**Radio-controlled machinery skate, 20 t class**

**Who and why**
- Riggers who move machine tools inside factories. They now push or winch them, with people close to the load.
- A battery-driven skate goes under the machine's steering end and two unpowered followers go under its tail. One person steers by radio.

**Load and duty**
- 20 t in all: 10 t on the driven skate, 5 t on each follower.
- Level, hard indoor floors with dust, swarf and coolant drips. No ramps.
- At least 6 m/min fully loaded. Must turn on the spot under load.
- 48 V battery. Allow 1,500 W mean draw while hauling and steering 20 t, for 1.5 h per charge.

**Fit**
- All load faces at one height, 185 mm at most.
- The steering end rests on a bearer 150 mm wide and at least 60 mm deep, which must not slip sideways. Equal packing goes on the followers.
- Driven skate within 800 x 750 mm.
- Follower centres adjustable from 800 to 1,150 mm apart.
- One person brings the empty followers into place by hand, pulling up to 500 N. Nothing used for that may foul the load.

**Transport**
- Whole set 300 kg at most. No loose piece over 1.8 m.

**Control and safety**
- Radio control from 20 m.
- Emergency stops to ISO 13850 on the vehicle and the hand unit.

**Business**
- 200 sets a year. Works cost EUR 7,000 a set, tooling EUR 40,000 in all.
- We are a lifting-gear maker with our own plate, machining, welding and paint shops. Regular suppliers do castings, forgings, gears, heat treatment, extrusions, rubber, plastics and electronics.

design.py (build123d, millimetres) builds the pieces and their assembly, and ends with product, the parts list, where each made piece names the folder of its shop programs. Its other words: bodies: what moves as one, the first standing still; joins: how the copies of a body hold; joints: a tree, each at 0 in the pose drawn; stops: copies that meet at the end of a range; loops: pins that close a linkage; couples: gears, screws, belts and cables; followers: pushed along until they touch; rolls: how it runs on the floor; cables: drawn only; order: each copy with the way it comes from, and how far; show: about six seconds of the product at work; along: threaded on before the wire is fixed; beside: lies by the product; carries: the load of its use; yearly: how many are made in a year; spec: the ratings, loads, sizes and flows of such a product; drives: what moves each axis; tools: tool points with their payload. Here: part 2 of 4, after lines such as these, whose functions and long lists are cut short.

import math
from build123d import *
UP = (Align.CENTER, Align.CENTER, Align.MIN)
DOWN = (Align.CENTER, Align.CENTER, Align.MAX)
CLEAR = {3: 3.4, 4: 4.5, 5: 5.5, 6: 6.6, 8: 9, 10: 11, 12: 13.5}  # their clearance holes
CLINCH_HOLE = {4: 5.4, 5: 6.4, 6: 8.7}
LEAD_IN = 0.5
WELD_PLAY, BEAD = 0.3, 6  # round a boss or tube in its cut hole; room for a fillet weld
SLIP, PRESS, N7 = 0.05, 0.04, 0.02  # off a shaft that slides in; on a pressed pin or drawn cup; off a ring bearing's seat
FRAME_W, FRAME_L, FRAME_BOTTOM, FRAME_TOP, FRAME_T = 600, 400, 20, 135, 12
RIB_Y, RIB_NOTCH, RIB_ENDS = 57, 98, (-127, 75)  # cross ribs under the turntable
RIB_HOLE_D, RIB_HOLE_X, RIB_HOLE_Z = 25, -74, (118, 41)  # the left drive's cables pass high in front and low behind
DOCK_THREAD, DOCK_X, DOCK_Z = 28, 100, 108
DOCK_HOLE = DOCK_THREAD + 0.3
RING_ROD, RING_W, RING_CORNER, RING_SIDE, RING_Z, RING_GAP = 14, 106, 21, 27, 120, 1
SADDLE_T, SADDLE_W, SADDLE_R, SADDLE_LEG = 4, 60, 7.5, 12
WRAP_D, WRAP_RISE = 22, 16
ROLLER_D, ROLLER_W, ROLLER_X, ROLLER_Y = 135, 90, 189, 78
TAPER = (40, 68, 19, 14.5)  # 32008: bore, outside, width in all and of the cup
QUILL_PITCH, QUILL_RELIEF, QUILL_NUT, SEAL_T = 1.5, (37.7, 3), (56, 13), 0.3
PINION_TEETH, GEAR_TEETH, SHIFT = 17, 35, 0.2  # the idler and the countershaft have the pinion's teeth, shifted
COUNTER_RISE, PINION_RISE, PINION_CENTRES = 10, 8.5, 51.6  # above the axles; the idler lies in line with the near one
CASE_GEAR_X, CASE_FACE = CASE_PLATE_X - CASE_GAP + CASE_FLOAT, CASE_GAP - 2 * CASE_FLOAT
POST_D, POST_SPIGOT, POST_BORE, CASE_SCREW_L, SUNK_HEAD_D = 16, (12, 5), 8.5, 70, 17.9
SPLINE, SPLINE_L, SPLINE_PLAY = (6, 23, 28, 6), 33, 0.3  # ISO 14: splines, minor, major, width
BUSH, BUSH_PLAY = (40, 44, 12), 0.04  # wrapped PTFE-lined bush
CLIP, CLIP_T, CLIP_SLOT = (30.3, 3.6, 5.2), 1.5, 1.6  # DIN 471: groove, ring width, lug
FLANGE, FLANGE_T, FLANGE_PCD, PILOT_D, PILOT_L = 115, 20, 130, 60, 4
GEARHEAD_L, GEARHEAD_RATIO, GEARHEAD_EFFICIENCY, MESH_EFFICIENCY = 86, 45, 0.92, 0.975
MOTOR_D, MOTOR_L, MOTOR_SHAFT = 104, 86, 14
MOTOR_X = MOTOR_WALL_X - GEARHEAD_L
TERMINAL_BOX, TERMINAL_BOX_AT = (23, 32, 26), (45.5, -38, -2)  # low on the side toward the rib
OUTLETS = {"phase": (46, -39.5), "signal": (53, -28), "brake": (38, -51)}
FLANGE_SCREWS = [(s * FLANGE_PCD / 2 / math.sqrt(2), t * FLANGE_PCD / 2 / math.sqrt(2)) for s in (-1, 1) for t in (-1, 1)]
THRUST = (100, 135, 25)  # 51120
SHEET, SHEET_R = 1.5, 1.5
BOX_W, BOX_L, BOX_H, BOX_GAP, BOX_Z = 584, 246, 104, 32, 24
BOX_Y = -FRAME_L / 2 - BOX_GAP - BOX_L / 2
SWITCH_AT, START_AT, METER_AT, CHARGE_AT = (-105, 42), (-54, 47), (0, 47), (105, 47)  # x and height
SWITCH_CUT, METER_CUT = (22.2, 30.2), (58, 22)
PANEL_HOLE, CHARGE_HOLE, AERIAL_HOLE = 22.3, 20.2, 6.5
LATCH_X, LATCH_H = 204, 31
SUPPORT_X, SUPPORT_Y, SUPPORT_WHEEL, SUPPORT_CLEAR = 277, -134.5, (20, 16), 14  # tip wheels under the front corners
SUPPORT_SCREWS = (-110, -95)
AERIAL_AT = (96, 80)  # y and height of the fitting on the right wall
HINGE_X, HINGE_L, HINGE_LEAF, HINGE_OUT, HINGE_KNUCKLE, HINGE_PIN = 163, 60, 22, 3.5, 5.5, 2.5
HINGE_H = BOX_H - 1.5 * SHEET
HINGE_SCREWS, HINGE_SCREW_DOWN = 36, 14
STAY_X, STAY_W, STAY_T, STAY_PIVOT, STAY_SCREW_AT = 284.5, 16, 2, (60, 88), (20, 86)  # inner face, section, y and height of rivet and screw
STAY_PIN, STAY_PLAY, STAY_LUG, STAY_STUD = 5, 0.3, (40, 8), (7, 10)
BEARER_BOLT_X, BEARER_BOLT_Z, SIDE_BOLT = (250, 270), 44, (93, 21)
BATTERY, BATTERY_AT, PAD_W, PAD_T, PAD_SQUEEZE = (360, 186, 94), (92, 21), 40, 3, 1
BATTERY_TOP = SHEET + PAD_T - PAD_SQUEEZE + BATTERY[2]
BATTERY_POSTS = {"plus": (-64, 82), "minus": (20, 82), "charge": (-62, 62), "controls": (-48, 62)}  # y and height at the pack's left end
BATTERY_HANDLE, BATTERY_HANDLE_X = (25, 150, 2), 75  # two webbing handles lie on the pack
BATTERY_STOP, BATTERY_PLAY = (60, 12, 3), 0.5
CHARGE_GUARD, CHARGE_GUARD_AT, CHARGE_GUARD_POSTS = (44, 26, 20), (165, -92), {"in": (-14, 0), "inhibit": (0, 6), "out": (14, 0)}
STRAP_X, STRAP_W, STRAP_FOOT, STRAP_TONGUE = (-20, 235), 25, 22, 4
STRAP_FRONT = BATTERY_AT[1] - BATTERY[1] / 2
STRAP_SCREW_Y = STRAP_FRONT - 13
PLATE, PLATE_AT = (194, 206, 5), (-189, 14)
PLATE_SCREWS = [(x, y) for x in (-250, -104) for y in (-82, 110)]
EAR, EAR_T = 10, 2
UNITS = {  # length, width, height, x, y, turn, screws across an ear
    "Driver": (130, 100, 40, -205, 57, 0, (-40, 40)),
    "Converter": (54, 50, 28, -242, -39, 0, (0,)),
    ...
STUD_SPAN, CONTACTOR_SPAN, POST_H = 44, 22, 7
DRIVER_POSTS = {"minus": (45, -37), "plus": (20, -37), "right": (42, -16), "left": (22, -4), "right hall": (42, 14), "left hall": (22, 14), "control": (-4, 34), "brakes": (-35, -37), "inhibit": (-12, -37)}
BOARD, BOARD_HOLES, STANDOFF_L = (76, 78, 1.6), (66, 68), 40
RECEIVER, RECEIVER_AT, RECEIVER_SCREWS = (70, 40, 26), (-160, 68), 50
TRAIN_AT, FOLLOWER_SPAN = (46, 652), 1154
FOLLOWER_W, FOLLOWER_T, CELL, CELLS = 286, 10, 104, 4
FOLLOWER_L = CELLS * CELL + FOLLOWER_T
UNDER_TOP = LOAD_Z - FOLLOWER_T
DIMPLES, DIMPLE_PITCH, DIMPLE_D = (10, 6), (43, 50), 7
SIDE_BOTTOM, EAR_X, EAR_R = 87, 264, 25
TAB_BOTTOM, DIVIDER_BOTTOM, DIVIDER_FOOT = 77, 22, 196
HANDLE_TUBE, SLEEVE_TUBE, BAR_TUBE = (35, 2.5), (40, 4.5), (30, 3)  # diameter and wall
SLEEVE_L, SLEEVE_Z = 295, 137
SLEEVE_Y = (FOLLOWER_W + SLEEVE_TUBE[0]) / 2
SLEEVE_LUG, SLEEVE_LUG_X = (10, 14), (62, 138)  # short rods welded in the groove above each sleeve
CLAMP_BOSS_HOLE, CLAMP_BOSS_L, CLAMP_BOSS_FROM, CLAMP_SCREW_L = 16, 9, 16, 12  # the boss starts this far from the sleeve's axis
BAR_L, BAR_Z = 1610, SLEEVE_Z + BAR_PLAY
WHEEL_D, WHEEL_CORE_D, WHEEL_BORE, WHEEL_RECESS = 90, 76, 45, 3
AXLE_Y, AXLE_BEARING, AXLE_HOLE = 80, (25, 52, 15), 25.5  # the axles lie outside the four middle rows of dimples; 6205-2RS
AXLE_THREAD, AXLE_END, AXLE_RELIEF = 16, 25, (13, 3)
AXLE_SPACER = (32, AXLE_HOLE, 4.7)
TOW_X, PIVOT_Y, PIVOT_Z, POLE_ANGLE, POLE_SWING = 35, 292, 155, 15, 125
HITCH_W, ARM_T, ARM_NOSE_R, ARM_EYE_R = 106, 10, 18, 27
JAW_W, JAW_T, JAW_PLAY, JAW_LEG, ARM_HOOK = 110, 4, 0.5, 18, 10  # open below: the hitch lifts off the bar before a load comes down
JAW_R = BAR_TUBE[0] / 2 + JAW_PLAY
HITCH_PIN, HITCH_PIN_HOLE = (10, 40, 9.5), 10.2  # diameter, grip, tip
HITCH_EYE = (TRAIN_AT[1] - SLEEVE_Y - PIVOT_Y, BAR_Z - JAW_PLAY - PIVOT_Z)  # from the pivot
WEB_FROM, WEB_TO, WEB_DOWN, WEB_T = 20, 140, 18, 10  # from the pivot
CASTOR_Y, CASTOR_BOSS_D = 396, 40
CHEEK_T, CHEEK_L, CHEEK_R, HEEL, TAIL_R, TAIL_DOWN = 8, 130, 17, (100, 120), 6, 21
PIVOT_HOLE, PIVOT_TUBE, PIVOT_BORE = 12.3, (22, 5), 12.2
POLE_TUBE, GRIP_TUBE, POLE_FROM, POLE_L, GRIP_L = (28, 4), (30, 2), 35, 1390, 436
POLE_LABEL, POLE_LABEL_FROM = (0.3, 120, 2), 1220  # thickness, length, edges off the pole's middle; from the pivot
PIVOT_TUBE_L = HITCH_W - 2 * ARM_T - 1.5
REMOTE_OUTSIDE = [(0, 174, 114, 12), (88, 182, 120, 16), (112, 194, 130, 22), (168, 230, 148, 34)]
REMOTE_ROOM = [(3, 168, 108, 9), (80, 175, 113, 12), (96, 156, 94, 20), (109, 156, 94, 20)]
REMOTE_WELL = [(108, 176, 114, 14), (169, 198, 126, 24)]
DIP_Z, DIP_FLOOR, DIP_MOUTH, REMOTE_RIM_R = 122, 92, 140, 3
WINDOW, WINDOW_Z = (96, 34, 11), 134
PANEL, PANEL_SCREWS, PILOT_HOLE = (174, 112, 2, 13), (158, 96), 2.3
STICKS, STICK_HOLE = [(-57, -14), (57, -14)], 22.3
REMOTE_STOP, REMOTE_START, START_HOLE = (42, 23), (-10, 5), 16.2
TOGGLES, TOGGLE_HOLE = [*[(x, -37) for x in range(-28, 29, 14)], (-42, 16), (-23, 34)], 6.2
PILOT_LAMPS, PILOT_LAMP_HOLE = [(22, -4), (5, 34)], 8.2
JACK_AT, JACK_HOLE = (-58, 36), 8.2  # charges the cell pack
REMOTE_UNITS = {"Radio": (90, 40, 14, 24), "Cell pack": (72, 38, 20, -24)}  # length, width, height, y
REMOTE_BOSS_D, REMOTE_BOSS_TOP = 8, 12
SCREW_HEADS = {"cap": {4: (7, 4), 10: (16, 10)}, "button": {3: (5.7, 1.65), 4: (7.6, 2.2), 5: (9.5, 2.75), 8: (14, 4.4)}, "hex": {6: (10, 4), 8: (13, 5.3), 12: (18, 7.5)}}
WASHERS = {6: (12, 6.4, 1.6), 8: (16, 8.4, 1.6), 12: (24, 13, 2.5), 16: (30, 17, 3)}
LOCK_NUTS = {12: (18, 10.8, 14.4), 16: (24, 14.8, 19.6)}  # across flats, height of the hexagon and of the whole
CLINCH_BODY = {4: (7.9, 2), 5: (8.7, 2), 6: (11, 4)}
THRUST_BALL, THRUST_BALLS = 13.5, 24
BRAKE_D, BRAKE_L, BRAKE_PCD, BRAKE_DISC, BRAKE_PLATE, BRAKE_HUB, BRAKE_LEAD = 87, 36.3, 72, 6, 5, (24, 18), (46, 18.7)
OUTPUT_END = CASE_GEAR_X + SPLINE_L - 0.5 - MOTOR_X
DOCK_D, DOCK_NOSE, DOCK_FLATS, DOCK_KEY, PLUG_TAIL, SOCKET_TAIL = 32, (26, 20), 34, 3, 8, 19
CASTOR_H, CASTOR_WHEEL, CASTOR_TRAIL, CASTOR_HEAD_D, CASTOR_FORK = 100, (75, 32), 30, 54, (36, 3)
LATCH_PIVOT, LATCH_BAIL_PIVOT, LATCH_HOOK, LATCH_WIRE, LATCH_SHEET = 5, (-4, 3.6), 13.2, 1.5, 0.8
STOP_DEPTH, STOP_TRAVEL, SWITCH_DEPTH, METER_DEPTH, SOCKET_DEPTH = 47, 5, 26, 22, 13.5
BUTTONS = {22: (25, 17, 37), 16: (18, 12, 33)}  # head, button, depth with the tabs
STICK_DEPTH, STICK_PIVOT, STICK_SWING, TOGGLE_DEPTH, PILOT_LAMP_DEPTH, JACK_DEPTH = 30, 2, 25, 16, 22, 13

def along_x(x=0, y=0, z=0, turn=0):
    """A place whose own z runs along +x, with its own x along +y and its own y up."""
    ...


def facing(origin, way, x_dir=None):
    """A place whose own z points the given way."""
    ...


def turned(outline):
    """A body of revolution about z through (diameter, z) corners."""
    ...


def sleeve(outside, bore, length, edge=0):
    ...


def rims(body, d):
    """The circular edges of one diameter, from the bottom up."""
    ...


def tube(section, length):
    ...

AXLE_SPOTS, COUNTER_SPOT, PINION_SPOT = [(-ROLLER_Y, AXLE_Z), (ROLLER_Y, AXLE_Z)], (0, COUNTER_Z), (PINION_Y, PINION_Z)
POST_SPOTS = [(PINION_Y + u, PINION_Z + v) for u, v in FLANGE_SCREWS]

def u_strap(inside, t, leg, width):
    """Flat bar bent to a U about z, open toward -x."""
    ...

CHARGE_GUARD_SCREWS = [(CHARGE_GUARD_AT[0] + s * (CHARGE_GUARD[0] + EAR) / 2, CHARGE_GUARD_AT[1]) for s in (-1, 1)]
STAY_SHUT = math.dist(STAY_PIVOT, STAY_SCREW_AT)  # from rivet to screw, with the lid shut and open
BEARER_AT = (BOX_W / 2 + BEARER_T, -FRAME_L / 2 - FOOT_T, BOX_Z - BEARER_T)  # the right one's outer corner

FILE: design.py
def unit_place(name):
    """In the box, on the mounting plate."""
    return Pos(*UNITS[name][3:5], SHEET + PLATE[2]) * Rot(0, 0, UNITS[name][5])


UNIT_SCREWS = [unit_place(name) * Pos(s * (unit[0] + EAR) / 2, across, EAR_T) for name, unit in UNITS.items() for s in (-1, 1) for across in unit[6]]
BOARD_POSTS = [(UNITS["Converter"][3] + s * BOARD_HOLES[0] / 2, UNITS["Converter"][4] + t * BOARD_HOLES[1] / 2) for s in (-1, 1) for t in (-1, 1)]
PLATE_THREADS = {4: PLATE_SCREWS + [(p.position.X, p.position.Y) for p in UNIT_SCREWS], 3: BOARD_POSTS}


def make_mounting_plate():
    """In the box's x and y; it also spreads the driver's heat into the floor."""
    with BuildPart() as plate:
        with BuildSketch():
            with Locations(PLATE_AT):
                RectangleRounded(*PLATE[:2], 4)
        extrude(amount=PLATE[2])
        for size, spots in PLATE_THREADS.items():
            with Locations(*spots):
                Hole(size / 2)
    return plate.part


def make_interface_board():
    with BuildPart() as board:
        Box(*BOARD, align=UP)
        with GridLocations(*BOARD_HOLES, 2, 2):
            Hole(3.2 / 2)
    return board.part


# ---------------------------------------------------------------- followers


def make_follower_top():
    with BuildPart() as top:
        Box(FOLLOWER_L, FOLLOWER_W, FOLLOWER_T, align=UP)
        with Locations((0, 0, FOLLOWER_T)), GridLocations(*DIMPLE_PITCH, *DIMPLES):
            Cone(0, DIMPLE_D / 2, DIMPLE_D / 2, align=DOWN, mode=Mode.SUBTRACT)
    return top.part


def hull_outline(circles):
    """The taut outline round (x, y, radius) circles, listed anticlockwise; radius 0 is a corner."""
    ways = []
    for (x0, y0, r0), (x1, y1, r1) in zip(circles, circles[1:] + circles[:1]):
        ways.append(math.atan2(y1 - y0, x1 - x0) - math.acos((r0 - r1) / math.hypot(x1 - x0, y1 - y0)))

    def spot(circle, way):
        return circle[0] + circle[2] * math.cos(way), circle[1] + circle[2] * math.sin(way)

    with BuildSketch() as outline:
        with BuildLine():
            for k, circle in enumerate(circles):
                Line(spot(circle, ways[k]), spot(circles[(k + 1) % len(circles)], ways[k]))
                if circle[2]:
                    sweep_angle = (ways[k] - ways[k - 1]) % (2 * math.pi)
                    ThreePointArc(spot(circle, ways[k - 1]), spot(circle, ways[k] - sweep_angle / 2), spot(circle, ways[k]))
        make_face()
    return outline.sketch


def make_follower_side():
    ear = UNDER_TOP - EAR_R
    with BuildPart() as side:
        extrude(hull_outline([(-FOLLOWER_L / 2, SIDE_BOTTOM, 0), (FOLLOWER_L / 2, SIDE_BOTTOM, 0), (EAR_X, ear, EAR_R), (-EAR_X, ear, EAR_R)]), amount=FOLLOWER_T, dir=(0, 0, 1))
        with Locations((-EAR_X, ear), (EAR_X, ear)):
            Hole((HANDLE_TUBE[0] + WELD_PLAY) / 2)
    return side.part


def make_divider():
    """Its tabs reach under the side plates."""
    half = [(DIVIDER_FOOT / 2, DIVIDER_BOTTOM), (FOLLOWER_W / 2, TAB_BOTTOM), (FOLLOWER_W / 2, SIDE_BOTTOM), (FOLLOWER_W / 2 - FOLLOWER_T, SIDE_BOTTOM), (FOLLOWER_W / 2 - FOLLOWER_T, UNDER_TOP)]
    with BuildPart() as divider:
        with BuildSketch():
            Polygon(*half, *[(-y, z) for y, z in reversed(half)], align=None)
        extrude(amount=FOLLOWER_T)
        with Locations((-AXLE_Y, WHEEL_D / 2), (AXLE_Y, WHEEL_D / 2)):
            Hole(AXLE_HOLE / 2)
    return divider.part


def make_end_handle():
    return tube(HANDLE_TUBE, FOLLOWER_W)


def make_guide_sleeve():
    with BuildPart() as body:
        add(tube(SLEEVE_TUBE, SLEEVE_L))
        with Locations(facing((0, 0, SLEEVE_L / 2), (0, 1, 0))):
            Cylinder(CLAMP_BOSS_HOLE / 2, SLEEVE_TUBE[0], align=UP, mode=Mode.SUBTRACT)  # set screw beneath
    return body.part


def make_sleeve_lug():
    with BuildPart() as lug:
        Cylinder(SLEEVE_LUG[0] / 2, SLEEVE_LUG[1])
    return lug.part


def make_clamp_boss():
    return sleeve(CLAMP_BOSS_HOLE - WELD_PLAY, 8, CLAMP_BOSS_L)  # M8


def make_bar():
    with BuildPart() as bar:
        add(tube(BAR_TUBE, BAR_L))
        with Locations(facing((0, 0, BAR_L / 2), (1, 0, 0))):
            Hole(HITCH_PIN_HOLE / 2)  # either bar takes the hitch's pin
    return bar.part


def make_follower_axle():
    """The washers bear on its shoulders, so the nuts don't squeeze the frame."""
    half = FOLLOWER_L / 2
    with BuildPart() as axle:
        Cylinder(AXLE_THREAD / 2, FOLLOWER_L + 2 * AXLE_END)
        chamfer(axle.edges().filter_by(GeomType.CIRCLE), 1.5)
        with Locations((0, 0, half), (0, 0, -half - AXLE_RELIEF[1])):
            add(sleeve(2 * AXLE_THREAD, *AXLE_RELIEF), mode=Mode.SUBTRACT)
        Cylinder((AXLE_BEARING[0] - BUSH_PLAY) / 2, FOLLOWER_L)
        chamfer(rims(axle, AXLE_BEARING[0] - BUSH_PLAY), LEAD_IN)
    return axle.part


def make_axle_spacer():
    return sleeve(*AXLE_SPACER)


# ---------------------------------------------------------------- tow handle


def make_hitch_arm():
    """Its origin is the handle's pivot."""
    with BuildPart() as arm:
        extrude(hull_outline([(0, 0, ARM_NOSE_R), (WEB_FROM, -WEB_DOWN - WEB_T - 3, 0), (*HITCH_EYE, ARM_EYE_R)]), amount=ARM_T, dir=(0, 0, 1))
        Hole(PIVOT_HOLE / 2)
        with BuildSketch():
            with Locations((HITCH_EYE[0], HITCH_EYE[1] - ARM_EYE_R)):
                SlotCenterToCenter(2 * ARM_EYE_R, 2 * (JAW_R + JAW_T) + WELD_PLAY, rotation=90)
            with Locations((HITCH_EYE[0], HITCH_EYE[1] - ARM_HOOK)):
                Rectangle(ARM_EYE_R, ARM_EYE_R, align=(Align.MIN, Align.MAX))
        extrude(amount=ARM_T, mode=Mode.SUBTRACT)
    return arm.part


def make_hitch_web():
    with BuildPart() as web:
        Box(HITCH_W - 2 * ARM_T, WEB_TO - WEB_FROM, WEB_T, align=UP)
    return web.part


def make_hitch_jaw():
    """Drops over the bar; the pin goes through both."""
    with BuildPart() as jaw:
        add(u_strap(JAW_R, JAW_T, JAW_LEG, JAW_W))
        with Locations(facing((JAW_PLAY, 0, 0), (0, 1, 0))):
            Hole(HITCH_PIN_HOLE / 2)
    return jaw.part


def make_castor_boss():
    with BuildPart() as boss:
        add(sleeve(CASTOR_BOSS_D, 12, PIVOT_Z - WEB_DOWN - WEB_T - CASTOR_H))  # M12
        chamfer(rims(boss, CASTOR_BOSS_D)[0], 1)
    return boss.part


def make_cheek():
    """Drawn folded back: the heel stands on the web. Swung forward, the tail meets the web's edge."""
    tail = Vector(WEB_FROM - TAIL_R, -TAIL_DOWN).rotate(Axis.Z, -POLE_SWING)
    low, high = (Vector(CHEEK_L, s * CHEEK_R).rotate(Axis.Z, POLE_ANGLE) for s in (-1, 1))
    with BuildPart() as cheek:
        extrude(hull_outline([(tail.X, tail.Y, TAIL_R), (0, 0, CHEEK_R), (HEEL[0], -WEB_DOWN, 0), (HEEL[1], -WEB_DOWN, 0), (low.X, low.Y, 0), (high.X, high.Y, 0), (0, 0, CHEEK_R)]), amount=CHEEK_T, dir=(0, 0, 1))
        Hole((PIVOT_TUBE[0] + WELD_PLAY) / 2)
    return cheek.part


def make_pole():
    """Its z is the distance from the pivot; the far end is coped to the grip."""
    with BuildPart() as pole:
        with Locations((0, 0, POLE_FROM)):
            add(tube(POLE_TUBE, POLE_L - POLE_FROM))
        with Locations(facing((0, 0, POLE_L), (1, 0, 0))):
            Cylinder(GRIP_TUBE[0] / 2, GRIP_L, mode=Mode.SUBTRACT)
    return pole.part


def make_grip():
    return tube(GRIP_TUBE, GRIP_L)


def make_pivot_tube():
    """Welded through both cheeks, it brings the handle's load to the bolt close by the arms."""
    return sleeve(PIVOT_TUBE[0], PIVOT_BORE, PIVOT_TUBE_L)


# ---------------------------------------------------------------- transmitter


def make_transmitter_panel():
    with BuildPart() as panel:
        with BuildSketch():
            RectangleRounded(*PANEL[:2], PANEL[3])
            with GridLocations(*PANEL_SCREWS, 2, 2):
                Circle(CLEAR[3] / 2, mode=Mode.SUBTRACT)
            for spots, d in ((STICKS, STICK_HOLE), ([REMOTE_STOP], PANEL_HOLE), ([REMOTE_START], START_HOLE), (TOGGLES, TOGGLE_HOLE), (PILOT_LAMPS, PILOT_LAMP_HOLE), ([JACK_AT], JACK_HOLE)):
                with Locations(*spots):
                    Circle(d / 2, mode=Mode.SUBTRACT)
        extrude(amount=PANEL[2])
    return panel.part


# ---------------------------------------------------------------- bought: fasteners and bearings


def hexagon(across, height, z=0, bore=0):
    with BuildPart() as body:
        with BuildSketch(Plane.XY.offset(z)):
            RegularPolygon(across / 2, 6, major_radius=False)
            if bore:
                Circle(bore / 2, mode=Mode.SUBTRACT)
        extrude(amount=height)
    return body.part


def make_screw(kind, size, length):
    across, height = SCREW_HEADS[kind][size]
    with BuildPart() as screw:
        if kind == "hex":
            add(hexagon(across, height))
        else:
            Cylinder(across / 2, height, align=UP)
            fillet(screw.edges().sort_by(Axis.Z)[-1], (0.8 if kind == "button" else 0.1) * height)
            add(hexagon(0.62 * size, height, 0.4 * height), mode=Mode.SUBTRACT)
        Cylinder(size / 2, length, align=DOWN)
    return screw.part


def make_sunk_screw():
    with BuildPart() as screw:
        add(turned([(0, 0), (SUNK_HEAD_D, 0), (8, (8 - SUNK_HEAD_D) / 2), (8, -CASE_SCREW_L), (0, -CASE_SCREW_L)]))
        add(hexagon(5, 3, -3), mode=Mode.SUBTRACT)
    return screw.part


def make_set_screw():
    with BuildPart() as screw:
        add(turned([(0, 0), (8, 0), (8, 0.6 - CLAMP_SCREW_L), (6.8, -CLAMP_SCREW_L), (0, -CLAMP_SCREW_L)]))
        add(hexagon(4, 3, -3), mode=Mode.SUBTRACT)
    return screw.part


def make_tapping_screw():
    return turned([(0, 2.4), (3.5, 2.4), (5.5, 1.2), (5.5, 0), (2.9, 0), (2.9, -9.5), (0, -9.5)])


def make_washer(size):
    return sleeve(*WASHERS[size])


def make_lock_nut(size):
    across, body, height = LOCK_NUTS[size]
    with BuildPart() as nut:
        add(hexagon(across, body, bore=size))
        add(turned([(size, body), (0.94 * across, body), (0.8 * across, height), (size, height)]))
    return nut.part


def make_rivet(grip):
    with BuildPart() as rivet:
        Cylinder(STAY_PIN / 2, grip, align=DOWN)
        with Locations(Pos(0, 0, 0), Pos(0, 0, -grip) * Rot(180, 0, 0)):
            add(turned([(0, 0), (8.8, 0), (7.2, 1.6), (4, 2.7), (0, 3)]))
    return rivet.part


def make_clinch_nut(size):
    across, height = CLINCH_BODY[size]
    return turned([(size, height), (across, height), (across, 0), (CLINCH_HOLE[size], 0), (CLINCH_HOLE[size], -0.9), (size, -0.9)])


def make_standoff():
    with BuildPart() as standoff:
        add(hexagon(5.5, STANDOFF_L))
        Cylinder(3 / 2, 4, align=DOWN)
        with Locations((0, 0, STANDOFF_L)):
            Hole(3 / 2, 6)
    return standoff.part


def make_stay_stud():
    """A sleeve nut; its head bears on z = 0."""
    d, length = STAY_STUD
    with BuildPart() as stud:
        add(turned([(0, 1.8), (12, 1.8), (14, 0.8), (14, 0), (d, 0), (d, -length), (5, -length), (5, -2.7), (0, -2.7)]))
        add(hexagon(4, 3.5, -1.7), mode=Mode.SUBTRACT)
    return stud.part


HITCH_PIN_EYE = 10


def make_hitch_pin():
    """Its shoulder bears on z = 0."""
    # A sprung ball past the grip keeps it in against 35 N; the ball is drawn pressed home
    d, grip, tip = HITCH_PIN
    with BuildPart() as pin:
        add(turned([(0, 3), (14, 3), (14, 0), (d, 0), (d, 1.5 - grip - tip), (d - 3, -grip - tip), (0, -grip - tip)]))
        Box(5, d - 1, 13, align=UP)
        with Locations(facing((0, 0, HITCH_PIN_EYE), (1, 0, 0))):
            Hole(3.1 / 2)
    return pin.part


def make_hitch_pin_ring():
    """Hangs toward +y from the origin."""
    with BuildPart() as ring:
        with Locations((0, 11.5, 0)):
            Torus(11.5, 1)
    return ring.part


def make_circlip():
    groove, width, lug = CLIP
    with BuildPart() as ring:
        with BuildSketch():
            with Locations((0, 0.2 * width)):
                Circle(groove / 2 + 0.8 * width)
            Rectangle(2.7 * lug, groove, align=(Align.CENTER, Align.MAX))
            Circle(groove / 2 + lug, mode=Mode.INTERSECT)
            Circle(groove / 2, mode=Mode.SUBTRACT)
            Rectangle(0.9 * lug, groove, align=(Align.CENTER, Align.MAX), mode=Mode.SUBTRACT)
            with Locations(*[(s * 0.9 * lug, -groove / 2 - 0.4 * lug) for s in (-1, 1)]):
                Circle(1, mode=Mode.SUBTRACT)
        extrude(amount=CLIP_T)
    return ring.part


def inner_ring_diameter(bearing):
    return bearing[0] + 0.32 * (bearing[1] - bearing[0])


def make_inner_ring(bearing):
    return sleeve(inner_ring_diameter(bearing), bearing[0], bearing[2], 0.5)


def make_outer_ring(bearing):
    """With its balls and both seals."""
    bore, outside, width = bearing
    seal, land = inner_ring_diameter(bearing) + 0.1, outside - (outside - bore) / 4
    half = [(seal, 0.6), (land, 0.6), (land, 0), (outside - 1, 0), (outside, 0.5)]
    return turned(half + [(d, width - z) for d, z in reversed(half)])


def raceway(z):
    """The cup's bore, z from its back."""
    return 56.4 + 2 * z * math.tan(math.radians(13.9))


def make_taper_cup():
    bore, outside, width, cup = TAPER
    return turned([(raceway(0), 0), (outside - 2, 0), (outside, 1), (outside, cup), (raceway(cup), cup)])


def make_taper_cone():
    """With its rollers and cage."""
    bore, outside, width, cup = TAPER
    return turned([(bore, 0), (47, 0), (47, 2), (raceway(2) - 0.1, 2), (raceway(cup) - 0.1, cup), (54, width - 2.3), (54, width), (bore + 2, width), (bore, width - 1)])


def make_seal_ring():
    """Clamped behind the cone; its lip runs on the cup's front face."""
    bore, outside, width, cup = TAPER
    lip, reach = outside - 2, SEAL_T + width - cup - 0.1
    return turned([(bore, 0), (lip, 0), (lip, reach), (lip - 2 * SEAL_T, reach), (lip - 2 * SEAL_T, SEAL_T), (bore, SEAL_T)])


def make_quill_nut():
    d, height = QUILL_NUT
    with BuildPart() as nut:
        add(turned([(TAPER[0], 0), (d - 3, 0), (d, 1.5), (d, 9), (d - 6, 9), (d - 6, height), (TAPER[0], height)]))
        with PolarLocations(d / 2, 4):
            Box(5, 6, height, align=UP, mode=Mode.SUBTRACT)
    return nut.part


def make_needle_bearing(bearing):
    """With its needles, whose circle is F8."""
    return sleeve(bearing[1], bearing[0] + 0.04, bearing[2], 0.5)


def make_bush():
    return sleeve(BUSH[1], BUSH[0], BUSH[2], 0.4)


THRUST_PCD = (THRUST[0] + THRUST[1]) / 2


def make_thrust_washer(bore):
    with BuildPart() as washer:
        add(sleeve(THRUST[1], bore, (THRUST[2] - 0.55 * THRUST_BALL) / 2))
        with Locations((0, 0, THRUST[2] / 2 + 0.25)):
            Torus(THRUST_PCD / 2, THRUST_BALL / 2 + 0.27, mode=Mode.SUBTRACT)
    return washer.part


def make_thrust_balls():
    with BuildPart() as balls:
        Cylinder(THRUST_PCD / 2 + 0.58 * THRUST_BALL, 0.35 * THRUST_BALL)
        Hole(THRUST_PCD / 2 - 0.58 * THRUST_BALL)
        with PolarLocations(THRUST_PCD / 2, THRUST_BALLS):
            Sphere(THRUST_BALL / 2)
    return balls.part


# ---------------------------------------------------------------- bought: gearmotor and brake; z runs from the motor's flange to the output

ROTOR = [(MOTOR_SHAFT, -MOTOR_L - BRAKE_HUB[1]), (MOTOR_SHAFT, 18 - MOTOR_L), (56, 18 - MOTOR_L), (56, -14), (MOTOR_SHAFT, -14), (MOTOR_SHAFT, 30)]
INPUT = [(23, 2), (23, 39.5)]
OUTPUT = [(80, 40), (80, 66), (40, 66), (40, CASE_GEAR_X - MOTOR_X)]
BRAKE_SEAT = Pos(0, 0, -MOTOR_L) * Rot(180, 0, 0) * Rot(0, 0, math.degrees(math.atan2(*OUTLETS["brake"])))  # its lead points at its socket
BRAKE_SCREWS = [(BRAKE_PCD / 2 * math.cos(math.radians(a)), BRAKE_PCD / 2 * math.sin(math.radians(a))) for a in (90, 210, 330)]


def spindle(steps, play=0):
    """A turned body, or with play the room that it runs in."""
    middle = max(steps)[1] - 1
    ends = [(0, steps[0][1]), *[(d + 2 * play, z) for d, z in steps], (0, steps[-1][1])]
    return turned([(d, z + math.copysign(play, z - middle)) for d, z in ends])


def make_motor_stator():
    with BuildPart() as motor:
        Cylinder(MOTOR_D / 2, MOTOR_L, align=DOWN)
        chamfer(motor.edges().sort_by(Axis.Z)[0], 1)
        with Locations(TERMINAL_BOX_AT):
            Box(*TERMINAL_BOX, align=DOWN)
        for name, d in (("phase", 13), ("signal", 7), ("brake", 5)):  # keyed sockets
            with Locations((*OUTLETS[name], TERMINAL_BOX_AT[2])):
                Cylinder(d / 2, TERMINAL_BOX[2] + POST_H, align=DOWN)
        add(spindle(ROTOR, 0.05), mode=Mode.SUBTRACT)
        with Locations(*[BRAKE_SEAT * Pos(x, y) for x, y in BRAKE_SCREWS]):
            Cylinder(4 / 2, 11, align=DOWN, mode=Mode.SUBTRACT)
    return motor.part


def make_motor_rotor():
    with BuildPart() as rotor:
        add(spindle(ROTOR))
        with Locations(BRAKE_SEAT * Pos(0, 0, 2), Pos(0, 0, 10)):  # keys for the brake and the gearhead
            Box(5, MOTOR_SHAFT / 2 + 2, BRAKE_HUB[1] - 4, align=(Align.CENTER, Align.MIN, Align.MIN))
    return rotor.part


def keyed_hub(outside, start, end):
    with BuildPart() as hub:
        with Locations((0, 0, start)):
            add(sleeve(outside, MOTOR_SHAFT, end - start))
            Box(5, MOTOR_SHAFT / 2 + 2.3, end - start, align=(Align.CENTER, Align.MIN, Align.MIN), mode=Mode.SUBTRACT)
    return hub.part


def make_gearhead_input():
    return keyed_hub(*INPUT[0], INPUT[1][1])


def make_gearhead_case():
    with BuildPart() as case:
        with BuildSketch(Plane.XY.offset(GEARHEAD_L)):
            RectangleRounded(FLANGE, FLANGE, 8)
            with Locations(*FLANGE_SCREWS):
                Circle(8 / 2, mode=Mode.SUBTRACT)
        extrude(amount=-FLANGE_T)
        Cylinder(FLANGE / 2 - 0.5, GEARHEAD_L, align=UP)
        Cylinder((PILOT_D - SLIP) / 2, GEARHEAD_L + PILOT_L, align=UP)
        chamfer(rims(case, PILOT_D - SLIP)[-1], LEAD_IN)
        add(spindle(OUTPUT, 0.05), mode=Mode.SUBTRACT)
        add(spindle(INPUT, 0.05), mode=Mode.SUBTRACT)
        Cylinder(INPUT[0][0] / 2 - 1, INPUT[0][1], align=UP, mode=Mode.SUBTRACT)
    return case.part


def make_gearhead_output():
    count, minor, major, width = SPLINE
    with BuildPart() as output:
        with BuildSketch(Plane.XY.offset(OUTPUT_END)):
            with PolarLocations(0, count):
                Rectangle(major, width - SLIP, align=(Align.MIN, Align.CENTER))
            Circle(major / 2, mode=Mode.INTERSECT)
            Circle((minor - SPLINE_PLAY) / 2)
        extrude(amount=OUTPUT[-1][1] - OUTPUT_END)
        add(spindle(OUTPUT))
        with Locations((0, 0, OUTPUT_END)):
            Hole(8 / 2, 19)
    return output.part


def make_brake_body():
    """Coil, springs and armature plate; its leads leave at -y."""
    with BuildPart() as brake:
        with Locations((0, 0, BRAKE_DISC)):
            add(sleeve(BRAKE_D, BRAKE_HUB[0] + 1, BRAKE_L - BRAKE_DISC, 0.5))
        with Locations((0, 0, BRAKE_DISC + BRAKE_PLATE)):
            add(sleeve(2 * BRAKE_D, BRAKE_D - 4, 0.2), mode=Mode.SUBTRACT)
        with Locations(*BRAKE_SCREWS):
            Cylinder(4, BRAKE_DISC + 1, align=UP)
            Cylinder(4.3 / 2, BRAKE_L, align=UP, mode=Mode.SUBTRACT)
        with Locations(facing((0, -BRAKE_LEAD[0], BRAKE_LEAD[1]), (0, 1, 0))):
            Cylinder(1.8, BRAKE_LEAD[0] - BRAKE_D / 2 + 1, align=UP)
    return brake.part


def make_brake_disc():
    with BuildPart() as disc:
        add(keyed_hub(BRAKE_PCD - 10, 0, BRAKE_DISC))
        add(keyed_hub(BRAKE_HUB[0], 0, BRAKE_HUB[1]))
    return disc.part


# ---------------------------------------------------------------- bought: fittings


def make_ring_wrap():
    half, bow = RING_W / 2, -RING_CORNER - RING_SIDE
    with BuildPart() as wrap:
        with BuildLine() as path:
            Line((half, bow + WRAP_RISE), (half, bow))
            ThreePointArc((half, bow), (0, bow - half), (-half, bow))
            Line((-half, bow), (-half, bow + WRAP_RISE))
        with BuildSketch(Plane((half, bow + WRAP_RISE, 0), z_dir=(0, -1, 0))):
            Circle(WRAP_D / 2)
            Circle(RING_ROD / 2 + 0.05, mode=Mode.SUBTRACT)
        sweep(path=path.wire())
    return wrap.part


def make_grommet():
    lip = RIB_HOLE_D + 6
    return turned([(19, 2), (lip - 1, 2), (lip, 0), (RIB_HOLE_D, 0), (RIB_HOLE_D, -FRAME_T), (lip, -FRAME_T), (lip - 1, -FRAME_T - 2), (19, -FRAME_T - 2)])


def make_hole_cap():
    """Sits deep in the end plate's spare hole, which opens on a gear case; its back lies on z = 0."""
    d = DOCK_HOLE + 0.7
    return turned([(0, 0), (d - 2, 0), (d, 2), (d, FRAME_T - 2), (d - 5, FRAME_T - 2), (d - 5, 2.5), (0, 2.5)])


def make_dock_plug():
    """On the box: a shroud round the contacts, with a keyway."""
    (nose, length), mouth = DOCK_NOSE, BOX_GAP - 5
    with BuildPart() as plug:
        add(turned([(0, -PLUG_TAIL), (DOCK_THREAD, -PLUG_TAIL), (DOCK_THREAD, 0), (DOCK_D, 0), (DOCK_D, mouth), (0, mouth)]))
        add(hexagon(DOCK_FLATS, 4))
        with Locations((0, 0, BOX_GAP - length - 0.5)):
            Cylinder(nose / 2 + 0.1, length, align=UP, mode=Mode.SUBTRACT)
            chamfer(rims(plug, nose + 0.2)[-1], 1)
            Box(nose / 2 + 1.5, DOCK_KEY + 0.2, length, align=(Align.MIN, Align.CENTER, Align.MIN), mode=Mode.SUBTRACT)
    return plug.part


def make_dock_socket():
    """On the frame; its insert floats, and finds the plug as the box slides home."""
    nose, length = DOCK_NOSE
    with BuildPart() as socket:
        add(turned([(0, -SOCKET_TAIL), (DOCK_THREAD, -SOCKET_TAIL), (DOCK_THREAD, 0), (nose, 0), (nose, length - 1), (nose - 2, length), (0, length)]))
        add(hexagon(DOCK_FLATS, 4))
        Box(nose / 2 + 1.2, DOCK_KEY, length - 2, align=(Align.MIN, Align.CENTER, Align.MIN))
    return socket.part


def make_panel_nut(thread, across, height):
    """Its face lies on z = 0, behind the panel."""
    return hexagon(across, height, -height, thread)


def knuckles(spans):
    with BuildPart() as body:
        for start, end in spans:
            with Locations(along_x(start)):
                Cylinder(HINGE_KNUCKLE / 2, end - start, align=UP)
    return body.part


HINGE_SPANS = [(-HINGE_L / 2 + k * HINGE_L / 5 + 0.1, -HINGE_L / 2 + (k + 1) * HINGE_L / 5 - 0.1) for k in range(5)]


def make_hinge_fixed_leaf():
    """The pin runs along x through the origin; the leaf hangs on the back wall."""
    with BuildPart() as leaf:
        with Locations((0, -HINGE_OUT, -HINGE_KNUCKLE / 2 - 0.5)):
            Box(HINGE_L, SHEET, HINGE_LEAF - HINGE_KNUCKLE / 2, align=(Align.CENTER, Align.MIN, Align.MAX))
        add(knuckles(HINGE_SPANS[::2]))
        with Locations(*[((start + end) / 2, SHEET / 2 - HINGE_OUT, -1) for start, end in HINGE_SPANS[::2]]):
            Box(HINGE_L / 5 - 0.2, SHEET, 3, align=DOWN)
        with Locations(along_x()):
            Cylinder(HINGE_PIN / 2, HINGE_L - 1)
        with Locations(*[facing((s * HINGE_SCREWS / 2, 0, -HINGE_SCREW_DOWN), (0, 1, 0)) for s in (-1, 1)]):
            Hole(CLEAR[4] / 2, 2 * HINGE_OUT)
    return leaf.part


def make_hinge_lid_leaf():
    with BuildPart() as leaf:
        with Locations((0, -HINGE_OUT - 0.5, 0)):
            Box(HINGE_L, HINGE_LEAF - HINGE_OUT, SHEET, align=(Align.CENTER, Align.MAX, Align.CENTER))
        add(knuckles(HINGE_SPANS[1::2]))
        with Locations(*[((start + end) / 2, 0, 0) for start, end in HINGE_SPANS[1::2]]):
            Box(HINGE_L / 5 - 0.2, HINGE_OUT + 1, SHEET, align=(Align.CENTER, Align.MAX, Align.CENTER))
        with Locations(along_x()):
            Cylinder(HINGE_PIN / 2 + 0.05, HINGE_L, mode=Mode.SUBTRACT)
    return leaf.part


def cross_pin(x, z, d, length):
    with BuildPart() as pin:
        with Locations(facing((x, 0, z), (0, 1, 0))):
            Cylinder(d / 2, length)
    return pin.part


def make_latch_base():
    """Lies on z = 0; the bail reaches toward +x."""
    with BuildPart() as base:
        extrude(Plane.XZ * hull_outline([(-2.7, 0, 0), (2.7, 0, 0), (0, LATCH_PIVOT, 2.6)]), amount=3.75, both=True)
        with Locations((0, 0, LATCH_SHEET)):
            Box(10, 7.5 - 2 * LATCH_SHEET, 10, align=UP, mode=Mode.SUBTRACT)
        Box(21, 7.5, LATCH_SHEET, align=(Align.MAX, Align.CENTER, Align.MIN))
        add(cross_pin(0, LATCH_PIVOT, 2, 10.8))
    return base.part


def make_latch_lever():
    top = LATCH_PIVOT + 3.8
    with BuildPart() as lever:
        extrude(Plane.XZ * hull_outline([(0, LATCH_PIVOT, 3.8), (-25, top - LATCH_SHEET, LATCH_SHEET), (*LATCH_BAIL_PIVOT, 2)]), amount=4.7, both=True)
        with Locations((0, 0, top - LATCH_SHEET)):
            Box(60, 9.4 - 2 * LATCH_SHEET, 20, align=DOWN, mode=Mode.SUBTRACT)
            Box(10, 9.4 - 2 * LATCH_SHEET, 4, align=(Align.MIN, Align.CENTER, Align.CENTER), mode=Mode.SUBTRACT)
        add(cross_pin(0, LATCH_PIVOT, 2.1, 12), mode=Mode.SUBTRACT)
        add(cross_pin(*LATCH_BAIL_PIVOT, LATCH_WIRE + 0.1, 12), mode=Mode.SUBTRACT)
    return lever.part

def make_latch_bail():
    (x, z), end, side = LATCH_BAIL_PIVOT, LATCH_HOOK + LATCH_WIRE / 2, 6.8
    with BuildPart() as bail:
        with BuildLine() as path:
            FilletPolyline((x, -3.9, z), (x, -side, z), (end, -side, z), (end, side, z), (x, side, z), (x, 3.9, z), radius=1.4)
        with BuildSketch(Plane((x, -3.9, z), z_dir=(0, -1, 0))):
            Circle(LATCH_WIRE / 2)
        sweep(path=path.wire())
    return bail.part


def make_catch_plate():
    """The bail bears on the hook at x = 0."""
    with BuildPart() as plate:
        Box(9.5, 15, LATCH_SHEET, align=(Align.MIN, Align.CENTER, Align.MIN))
        with BuildSketch(Plane.XZ):
            Polygon((-0.8, 0), (0, 0), (0, 5), (1.2, 6.6), (0.6, 7.2), (-0.8, 5.3), align=None)
        extrude(amount=3.75, both=True)
    return plate.part


CASTOR_AXLE = (CASTOR_TRAIL, CASTOR_WHEEL[0] / 2 - CASTOR_H)


def make_castor_head():
    return turned([(0, 25), (10, 25), (12, 24), (12, 0), (CASTOR_HEAD_D - 4, 0), (CASTOR_HEAD_D, -2), (CASTOR_HEAD_D, -5), (12, -5), (12, -7.7), (17, -7.7), (17, -9.7), (0, -9.7)])


def make_castor_fork():
    room, t = CASTOR_FORK
    with BuildPart() as fork:
        extrude(Plane.XZ * hull_outline([(17, -5.1, 0), (-17, -5.1, 0), (*CASTOR_AXLE, 10.4)]), amount=room / 2 + t, both=True)
        with Locations((0, 0, -5.1 - t)):
            Box(2 * CASTOR_H, room, CASTOR_H, align=DOWN, mode=Mode.SUBTRACT)
            Cylinder(CASTOR_HEAD_D / 2, t, align=UP)
        Hole(12.2 / 2, 9)
        add(cross_pin(*CASTOR_AXLE, 8, room + 2 * t + 6))
    return fork.part


def make_castor_wheel():
    """Its own axis is z."""
    d, width = CASTOR_WHEEL
    with BuildPart() as wheel:
        Cylinder(d / 2, width)
        fillet(wheel.edges().filter_by(GeomType.CIRCLE), 5)
        with Locations((0, 0, width / 2), (0, 0, -width / 2)):
            Cylinder(0.37 * d, width / 2, mode=Mode.SUBTRACT)
        Cylinder(9, CASTOR_FORK[0] - 0.4)
        Hole(8.2 / 2)
    return wheel.part


SUPPORT_AXLE = (SUPPORT_Y, SUPPORT_WHEEL[0] / 2 + SUPPORT_CLEAR - BOX_Z)


def make_support_fork():
    """In the box's y and z; its plate lies under the floor."""
    room, (front, back) = SUPPORT_WHEEL[1] + 1, SUPPORT_SCREWS
    with BuildPart() as fork:
        with BuildSketch(Plane.YZ):
            Polygon((back, 0), (SUPPORT_Y, 0), (SUPPORT_Y, -5), (front, -8), align=None)
            with Locations(SUPPORT_AXLE):
                Circle(5)
        extrude(amount=room / 2 + 2, both=True)
        Box(room, BOX_L * 2, BOX_H, mode=Mode.SUBTRACT)
        with Locations((0, (front + back) / 2, 0)):
            Box(room + 4, back - front + 16, 2, align=DOWN)
        with Locations(*[(0, y) for y in SUPPORT_SCREWS]):
            Hole(CLEAR[4] / 2, 3)
        with Locations(along_x(0, *SUPPORT_AXLE)):
            Cylinder(5 / 2, room + 7)
    return fork.part


def make_support_wheel():
    with BuildPart() as wheel:
        Cylinder(SUPPORT_WHEEL[0] / 2, SUPPORT_WHEEL[1])
        fillet(wheel.edges().filter_by(GeomType.CIRCLE), 3)
        Hole(5.2 / 2)
    return wheel.part


def make_tube_plug(section):
    outside, bore = section[0], section[0] - 2 * section[1] + 0.08
    return turned([(0, 4), (outside - 3, 4), (outside, 2.5), (outside, 0), (bore, 0), (bore, -12), (bore - 2, -13), (bore - 5, -13), (bore - 5, 0), (0, 0)])


def make_warning_label():
    """Covers almost half of the pole's round, toward +y."""
    t, length, edge = POLE_LABEL
    bore = POLE_TUBE[0] + 0.1
    with BuildPart() as label:
        add(sleeve(bore + 2 * t, bore, length))
        with Locations((0, edge, 0)):
            Box(2 * bore, 2 * bore, length, align=(Align.CENTER, Align.MAX, Align.MIN), mode=Mode.SUBTRACT)
    return label.part


# ---------------------------------------------------------------- bought: electrics; a panel's front is z = 0


def make_stop_body():
    return turned([(0, -13), (22, -13), (22, 0), (29.5, 0), (29.5, 10), (27.5, 11), (18.2, 11), (18.2, 10 - STOP_TRAVEL), (0, 10 - STOP_TRAVEL)])


def make_stop_head():
    with BuildPart() as head:
        with Locations((0, 0, 20)):
            Cylinder(15, 19, align=UP)
        fillet(head.edges().sort_by(Axis.Z)[-1], 9)
        with Locations((0, 0, 10)):
            Cylinder(9, 10, align=UP)
    return head.part


def make_stop_contacts():
    with BuildPart() as contacts:
        with Locations((0, 0, -13)):
            Box(29.5, 29.5, 6, align=DOWN)
        with Locations((0, 0, -19)), GridLocations(0, 10, 1, 2):
            Box(38, 9.7, STOP_DEPTH - 19, align=DOWN)
    return contacts.part


def make_pilot_lamp():
    return turned([(0, -PILOT_LAMP_DEPTH), (5, -PILOT_LAMP_DEPTH), (5, -18), (8, -18), (8, 0), (10, 0), (9, 1.5), (5, 1.5), (3, 2.5), (0, 2.5)])


def make_charge_jack():
    return turned([(0, -JACK_DEPTH), (6.5, -JACK_DEPTH), (6.5, -8), (8, -8), (8, 0), (10, 0), (10, 2), (5.7, 2), (5.7, -7), (2, -7), (2, 1), (0, 1)])


def make_button_body(thread):
    head, button, depth = BUTTONS[thread]
    return turned([(0, -depth), (thread / 2, -depth), (thread / 2, 7 - depth), (thread - 2, 7 - depth), (thread - 2, -15), (thread, -15), (thread, 0), (head, 0), (head, 1.4), (head - 1.6, 2.2), (button + 0.2, 2.2), (button + 0.2, 0.5), (button + 1.2, 0.5), (button + 1.2, -3), (0, -3)])


def make_button_cap(thread):
    button = BUTTONS[thread][1]
    return turned([(0, -3), (4, -3), (4, -0.5), (button + 1, -0.5), (button + 1, 0.5), (button, 0.5), (button, 2.2), (button - 0.6, 2.5), (0, 2.5)])


def snap_in_case(cut, rim, depth):
    """A case with a rim, and a wedge at each end that catches behind the sheet."""
    with BuildPart() as case:
        with BuildSketch():
            RectangleRounded(cut[0] + rim, cut[1] + rim, 1)
        extrude(amount=2.2)
        Box(cut[0] - 0.3, cut[1] - 0.3, depth, align=DOWN)
        with BuildSketch(Plane.XZ):
            for s in (-1, 1):
                Polygon(*[(s * (cut[0] / 2 + x), z) for x, z in ((-0.5, -SHEET), (0.5, -SHEET), (-0.5, -10))][::s], align=None)
        extrude(amount=cut[1] / 5, both=True)
    return case.part


def make_switch_housing():
    with BuildPart() as housing:
        add(snap_in_case(SWITCH_CUT, 2.4, SWITCH_DEPTH - 9))
        with Locations((0, 0, -5)):
            Box(SWITCH_CUT[0] - 2, SWITCH_CUT[1] - 2.2, 10, align=UP, mode=Mode.SUBTRACT)
        with Locations((0, 0, 9 - SWITCH_DEPTH)), GridLocations(11, 10, 2, 2):
            Box(6.3, 0.8, 9, align=DOWN)
    return housing.part


def make_switch_rocker():
    """Tips about x."""
    r = SWITCH_CUT[1] / 2 - 1.3
    with BuildPart() as rocker:
        with BuildSketch(Plane.YZ):
            Circle(r)
            Polygon((-r, -2), (r, -2), (r, 5.4), (0, 1.4), (-r, 1.4), align=None, mode=Mode.INTERSECT)
        extrude(amount=SWITCH_CUT[0] / 2 - 1.05, both=True)
    return rocker.part


METER_WINDOW = (46, 12, 1)


def make_meter_case():
    with BuildPart() as case:
        add(snap_in_case(METER_CUT, 4, METER_DEPTH))
        with Locations((0, 0, 2.2)):
            Box(*METER_WINDOW, align=DOWN, mode=Mode.SUBTRACT)
    return case.part


def make_meter_display():
    with BuildPart() as display:
        with Locations((0, 0, 2.2)):
            Box(*METER_WINDOW, align=DOWN)
    return display.part


def make_charge_socket():
    """Goes in from behind; its flange lies on z = 0."""
    with BuildPart() as socket:
        add(turned([(0, -SOCKET_DEPTH), (13, -SOCKET_DEPTH), (13, -8.5), (20, -8.5), (20, -2.5), (24, -2.5), (24, 0), (20, 0), (20, 13), (17, 13), (17, 1), (0, 1)]))
        with Locations((0, 0, 1)), PolarLocations(5.5, 3):
            Cylinder(1.25, 10, align=UP)
    return socket.part


def make_charge_cap():
    return turned([(20, 5), (24, 5), (24, 14), (22, 15), (0, 15), (0, 13), (20, 13)])


def make_aerial():
    """A bulkhead socket with an angled stub that points along +x."""
    with BuildPart() as aerial:
        add(turned([(0, -9), (6.35, -9), (6.35, 0), (11, 0), (11, 4), (9, 4), (9, 12), (0, 12)]))
        with Locations(along_x(-5, 0, 12)):
            add(turned([(0, 0), (10, 0), (9, 33), (7, 35), (0, 35)]))
    return aerial.part


def eared_case(length, width, height, screws, hole):
    with BuildPart() as case:
        with BuildSketch():
            RectangleRounded(length, width, 3)
        extrude(amount=height)
        chamfer(case.edges().group_by(Axis.Z)[-1], 1)
        with BuildSketch():
            RectangleRounded(length + 2 * EAR, width - 6, 2)
            with Locations(*[(s * (length + EAR) / 2, y) for s in (-1, 1) for y in screws]):
                Circle(hole / 2, mode=Mode.SUBTRACT)
        extrude(amount=EAR_T)
    return case.part


UNIT_POSTS = {
    "Driver": DRIVER_POSTS,
    "Converter": {},
    "Contactor": {"in": (-CONTACTOR_SPAN / 2, 0), "out": (CONTACTOR_SPAN / 2, 0), "coil": (-20, 10)},
    "Fuse": {"in": (-STUD_SPAN / 2, 0), "out": (STUD_SPAN / 2, 0)},
    "Isolator": {"in": (STUD_SPAN / 2, 0), "out": (-STUD_SPAN / 2, 0)},
}


def make_unit(name):
    """One of the units on the mounting plate, with its booted studs and keyed sockets."""
    length, width, height, *_, screws = UNITS[name]
    with BuildPart() as unit:
        add(eared_case(length, width, height, screws, CLEAR[4]))
        for post, (x, y) in UNIT_POSTS[name].items():
            with Locations((x, y, height - 1)):
                Cylinder(3.5 if post == "coil" else 6, POST_H + 1, align=UP)
        if name == "Isolator":
            with Locations((0, 0, height)):
                Box(6, 22, 12, align=UP)  # its key
    return unit.part


def make_battery():
    """In the box's y and z; its x is 0 in the middle."""
    with BuildPart() as pack:
        with Locations((0, BATTERY_AT[1], BATTERY_TOP)):
            Box(*BATTERY, align=DOWN)
        chamfer(pack.edges(), 2)
        with Locations(*[facing((-BATTERY[0] / 2, y, z), (-1, 0, 0)) for y, z in BATTERY_POSTS.values()]):
            Cylinder(4.5, POST_H, align=UP)
        width, length, t = BATTERY_HANDLE
        with Locations(*[(s * BATTERY_HANDLE_X, BATTERY_AT[1], BATTERY_TOP) for s in (-1, 1)]):
            Box(width, length, 2 * t, align=UP)
            Box(width, length - 2 * width, t, align=UP, mode=Mode.SUBTRACT)
    return pack.part


def make_charge_guard():
    with BuildPart() as guard:
        add(eared_case(*CHARGE_GUARD, (0,), CLEAR[4]))
        with Locations(*[(x, y, CHARGE_GUARD[2] - 1) for x, y in CHARGE_GUARD_POSTS.values()]):
            Cylinder(4, POST_H + 1, align=UP)
    return guard.part


def make_receiver():
    """Its back, with two tapped holes, lies on y = 0."""
    with BuildPart() as receiver:
        Box(*RECEIVER, align=(Align.CENTER, Align.MAX, Align.CENTER))
        fillet(receiver.edges().filter_by(Axis.Y), 3)
        with Locations(*[facing((s * RECEIVER_SCREWS / 2, 0, 0), (0, 1, 0)) for s in (-1, 1)]):
            Hole(4 / 2, 9)
    return receiver.part


def rounded_loft(rows):
    with BuildPart() as body:
        for z, length, width, radius in rows:
            with BuildSketch(Plane.XY.offset(z)):
                RectangleRounded(length, width, radius)
        loft(ruled=True)
    return body.part


REMOTE_BOSSES = [(s * (unit[0] + EAR) / 2, unit[3]) for unit in REMOTE_UNITS.values() for s in (-1, 1)]


def make_transmitter_case():
    """The radio maker's moulded housing: a tub whose rim rises to a guard handle at each end."""
    top, ledge = REMOTE_OUTSIDE[-1][0], REMOTE_WELL[0][0]
    with BuildPart() as case:
        add(rounded_loft(REMOTE_OUTSIDE))
        chamfer(case.edges().group_by(Axis.Z)[0], 2)
        add(rounded_loft(REMOTE_WELL), mode=Mode.SUBTRACT)
        with BuildSketch(Plane.XZ) as dip:
            Polygon((-DIP_FLOOR / 2, DIP_Z), (DIP_FLOOR / 2, DIP_Z), (DIP_MOUTH / 2, top), (FRAME_W, top), (FRAME_W, 2 * top), (-FRAME_W, 2 * top), (-FRAME_W, top), (-DIP_MOUTH / 2, top), align=None)
            fillet(dip.vertices().filter_by(lambda v: abs(v.X) < DIP_MOUTH), 26)
        extrude(amount=top, both=True, mode=Mode.SUBTRACT)
        rim = [f for f in case.faces() if f.center().Z > DIP_Z - 1 and f.normal_at().Z > 0.3]
        fillet([e for f in rim for e in f.edges() if sum(e in g.edges() for g in rim) == 1], REMOTE_RIM_R)
        with BuildSketch(Plane.YZ):
            with Locations((0, WINDOW_Z)):
                RectangleRounded(*WINDOW)
        extrude(amount=top, both=True, mode=Mode.SUBTRACT)
        add(rounded_loft(REMOTE_ROOM), mode=Mode.SUBTRACT)
        with Locations(*[(x, y, 1) for x, y in REMOTE_BOSSES]):
            Cylinder(REMOTE_BOSS_D / 2, REMOTE_BOSS_TOP - 1, align=UP)
        with Locations(*[(x, y, REMOTE_BOSS_TOP) for x, y in REMOTE_BOSSES], *[(s * PANEL_SCREWS[0] / 2, t * PANEL_SCREWS[1] / 2, ledge) for s in (-1, 1) for t in (-1, 1)]):
            Cylinder(PILOT_HOLE / 2, 9, align=DOWN, mode=Mode.SUBTRACT)
    return case.part


def make_remote_unit(name):
    return eared_case(*REMOTE_UNITS[name][:3], (0,), CLEAR[3])


def make_stick_body():
    with BuildPart() as body:
        add(turned([(0, -STICK_DEPTH), (22, -STICK_DEPTH), (22, 0), (32, 0), (32, 3), (26, 6), (0, 6)]))
        with Locations((0, 0, STICK_PIVOT)):
            Sphere(9.1, mode=Mode.SUBTRACT)
    return body.part


def make_stick_lever():
    """Swings about the origin."""
    with BuildPart() as lever:
        add(turned([(0, 0), (6, 0), (6, 20), (12, 22), (16, 36), (14, 39), (0, 40)]))
        Sphere(9)
    return lever.part


def make_toggle():
    """Goes in from behind; its case lies under z = 0."""
    with BuildPart() as toggle:
        Box(7.9, 13.2, 9.7, align=DOWN)
        add(turned([(0, 0), (6, 0), (6, 9), (2, 9), (3, 18.5), (2, 19.5), (0, 19.5)]))
        with Locations((0, 0, -9.7)), GridLocations(0, 4.7, 1, 3):
            Box(2, 0.8, TOGGLE_DEPTH - PANEL[2] - 9.7, align=DOWN)
    return toggle.part


# ---------------------------------------------------------------- places; the left side is the right one turned half round

SIDES = [Rot(0, 0, 0), Rot(0, 0, 180)]
FLIP, STAND = Rot(180, 0, 0), Rot(90, 0, 0)


def on_sides(*places):
    return [side * place for side in SIDES for place in places]


def mesh_turn(driver_turn, driver_teeth, teeth, way):
    """How far a gear that lies the given way from its driver is turned to mesh with it."""
    return way + 180 - (180 - (way - driver_turn) * driver_teeth) / teeth


COUNTER_WAY = math.degrees(math.atan2(COUNTER_RISE, ROLLER_Y))
NEAR_TURN = 90
COUNTER_TURN = mesh_turn(NEAR_TURN, GEAR_TEETH, PINION_TEETH, COUNTER_WAY)
FAR_TURN = mesh_turn(COUNTER_TURN, PINION_TEETH, GEAR_TEETH, -COUNTER_WAY)
IDLER_TURN = mesh_turn(COUNTER_TURN, GEAR_TEETH, PINION_TEETH, 180 + COUNTER_WAY)
PINION_TURN = mesh_turn(IDLER_TURN, PINION_TEETH, PINION_TEETH, 180 - math.degrees(math.asin(PINION_RISE / PINION_CENTRES)))
ROLLERS = on_sides(along_x(0, *AXLE_SPOTS[0], NEAR_TURN), along_x(0, *AXLE_SPOTS[1], FAR_TURN))
COUNTERS = on_sides(along_x(0, *COUNTER_SPOT, COUNTER_TURN))
IDLERS = on_sides(along_x(0, *AXLE_SPOTS[0], IDLER_TURN))
PINIONS = on_sides(along_x(0, *PINION_SPOT, PINION_TURN))
POSTS = on_sides(*[along_x(0, y, z) for y, z in POST_SPOTS])
MOTORS = on_sides(along_x(MOTOR_X, *PINION_SPOT))
RING_X = FRAME_W / 2 + SADDLE_LEG
RINGS = on_sides(*[along_x(RING_X, y, RING_Z) for y in (-ROLLER_Y, ROLLER_Y)])
RIBS = on_sides(Pos(0, -RIB_Y, 0) * STAND)
FRONT = Pos(0, FRAME_T - FRAME_L / 2, 0) * STAND


def at(places, *distances):
    """Each place, moved along its own z."""
    return [place * Pos(0, 0, z) for place in places for z in distances]


def both_ways(places, first, second):
    """Each place, moved along its own z and looking back, then moved further and looking on."""
    return [place * step for place in places for step in (Pos(0, 0, first) * FLIP, Pos(0, 0, second))]


BOX = Pos(0, BOX_Y, BOX_Z)
BACK, FACE_Y = BOX_L / 2, -BOX_L / 2
HINGES = [BOX * Pos(s * HINGE_X, BACK + HINGE_OUT, HINGE_H) for s in (1, -1)]
HINGE_HOLES = [hinge * facing((t * HINGE_SCREWS / 2, -HINGE_OUT, -HINGE_SCREW_DOWN), (0, 1, 0)) for hinge in HINGES for t in (-1, 1)]
LATCHES = [BOX * facing((s * LATCH_X, FACE_Y, LATCH_H), (0, -1, 0), (0, 0, 1)) for s in (1, -1)]
STAY_TILT = math.degrees(math.asin((STAY_PIVOT[1] - STAY_SCREW_AT[1]) / STAY_SHUT))
STAYS = [BOX * along_x(s * (STAY_X + STAY_T / 2), *STAY_PIVOT, STAY_TILT) for s in (1, -1)]
LUGS = [BOX * along_x(s * (STAY_X - STAY_PLAY - STAY_T / 2), *STAY_PIVOT) for s in (1, -1)]
RIVETS = [BOX * facing((s * (STAY_X + STAY_T), *STAY_PIVOT), (s, 0, 0)) for s in (1, -1)]
STAY_SCREWS = [BOX * facing((s * BOX_W / 2, *STAY_SCREW_AT), (s, 0, 0)) for s in (1, -1)]
SUPPORTS = [BOX * Pos(s * SUPPORT_X, 0, 0) for s in (1, -1)]
SUPPORT_HOLES = [support * Pos(0, y, 0) for support in SUPPORTS for y in SUPPORT_SCREWS]
SIDE_BOLTS = [BOX * facing((s * BOX_W / 2, *SIDE_BOLT), (s, 0, 0)) for s in (1, -1)]
FEET = [facing(BEARER_AT, (0, 1, 0), (-1, 0, 0)), facing((-BEARER_AT[0], -FRAME_L / 2, BEARER_AT[2]), (0, -1, 0))]
BEARER_BOLTS = [facing((s * x, BEARER_AT[1], BEARER_BOLT_Z), (0, -1, 0)) for s in (1, -1) for x in BEARER_BOLT_X]
STRAP_SCREWS = [BOX * Pos(x, STRAP_SCREW_Y, 0) for x in STRAP_X]
BATTERY_STOPS = [BOX * facing((BATTERY_AT[0] + s * (BATTERY[0] / 2 + BATTERY_PLAY), BATTERY_AT[1], SHEET), (s, 0, 0), (0, s, 0)) for s in (1, -1)]
BATTERY_STOPS += [BOX * facing((x, STRAP_FRONT + BATTERY[1] + BATTERY_PLAY, SHEET), (0, 1, 0), (-1, 0, 0)) for x in STRAP_X]
DOCK_PLUG = BOX * facing((-DOCK_X, BACK, DOCK_Z - BOX_Z), (0, 1, 0))
DOCK_SOCKET = FRONT * Pos(-DOCK_X, DOCK_Z, FRAME_T)
CHARGE_GUARD_PLACE = BOX * Pos(*CHARGE_GUARD_AT, SHEET)
CHARGE_GUARD_HOLES = [BOX * Pos(x, y, 0) for x, y in CHARGE_GUARD_SCREWS]
AERIAL = BOX * facing((BOX_W / 2, *AERIAL_AT), (1, 0, 0), (0, 0, -1))
SWITCH, START, METER, CHARGE = (BOX * facing((x, FACE_Y, z), (0, -1, 0)) for x, z in (SWITCH_AT, START_AT, METER_AT, CHARGE_AT))
BOARD_AT = BOX * unit_place("Converter") * Pos(0, 0, STANDOFF_L)
RECEIVER_PLACE = BOX * Pos(RECEIVER_AT[0], BACK - SHEET, RECEIVER_AT[1])

FOLLOWERS = [Pos(TRAIN_AT[0] + s * FOLLOWER_SPAN / 2, TRAIN_AT[1], 0) for s in (1, -1)]
BARS = [along_x(TOW_X, TRAIN_AT[1] + y, BAR_Z) for y in (-SLEEVE_Y, SLEEVE_Y)]
SLEEVE_LUG_AT = ((FOLLOWER_W + SLEEVE_LUG[0]) / 2, SLEEVE_Z + math.sqrt(SLEEVE_TUBE[0] * SLEEVE_LUG[0]))  # it touches the sleeve and the side
SLEEVE_LUGS = [follower * along_x(t * x, s * SLEEVE_LUG_AT[0], SLEEVE_LUG_AT[1]) for follower in FOLLOWERS for s in (-1, 1) for x in SLEEVE_LUG_X for t in (-1, 1)]
GUIDE_CLAMPS = [follower * Pos(0, y, SLEEVE_Z) * FLIP for follower in FOLLOWERS for y in (-SLEEVE_Y, SLEEVE_Y)]
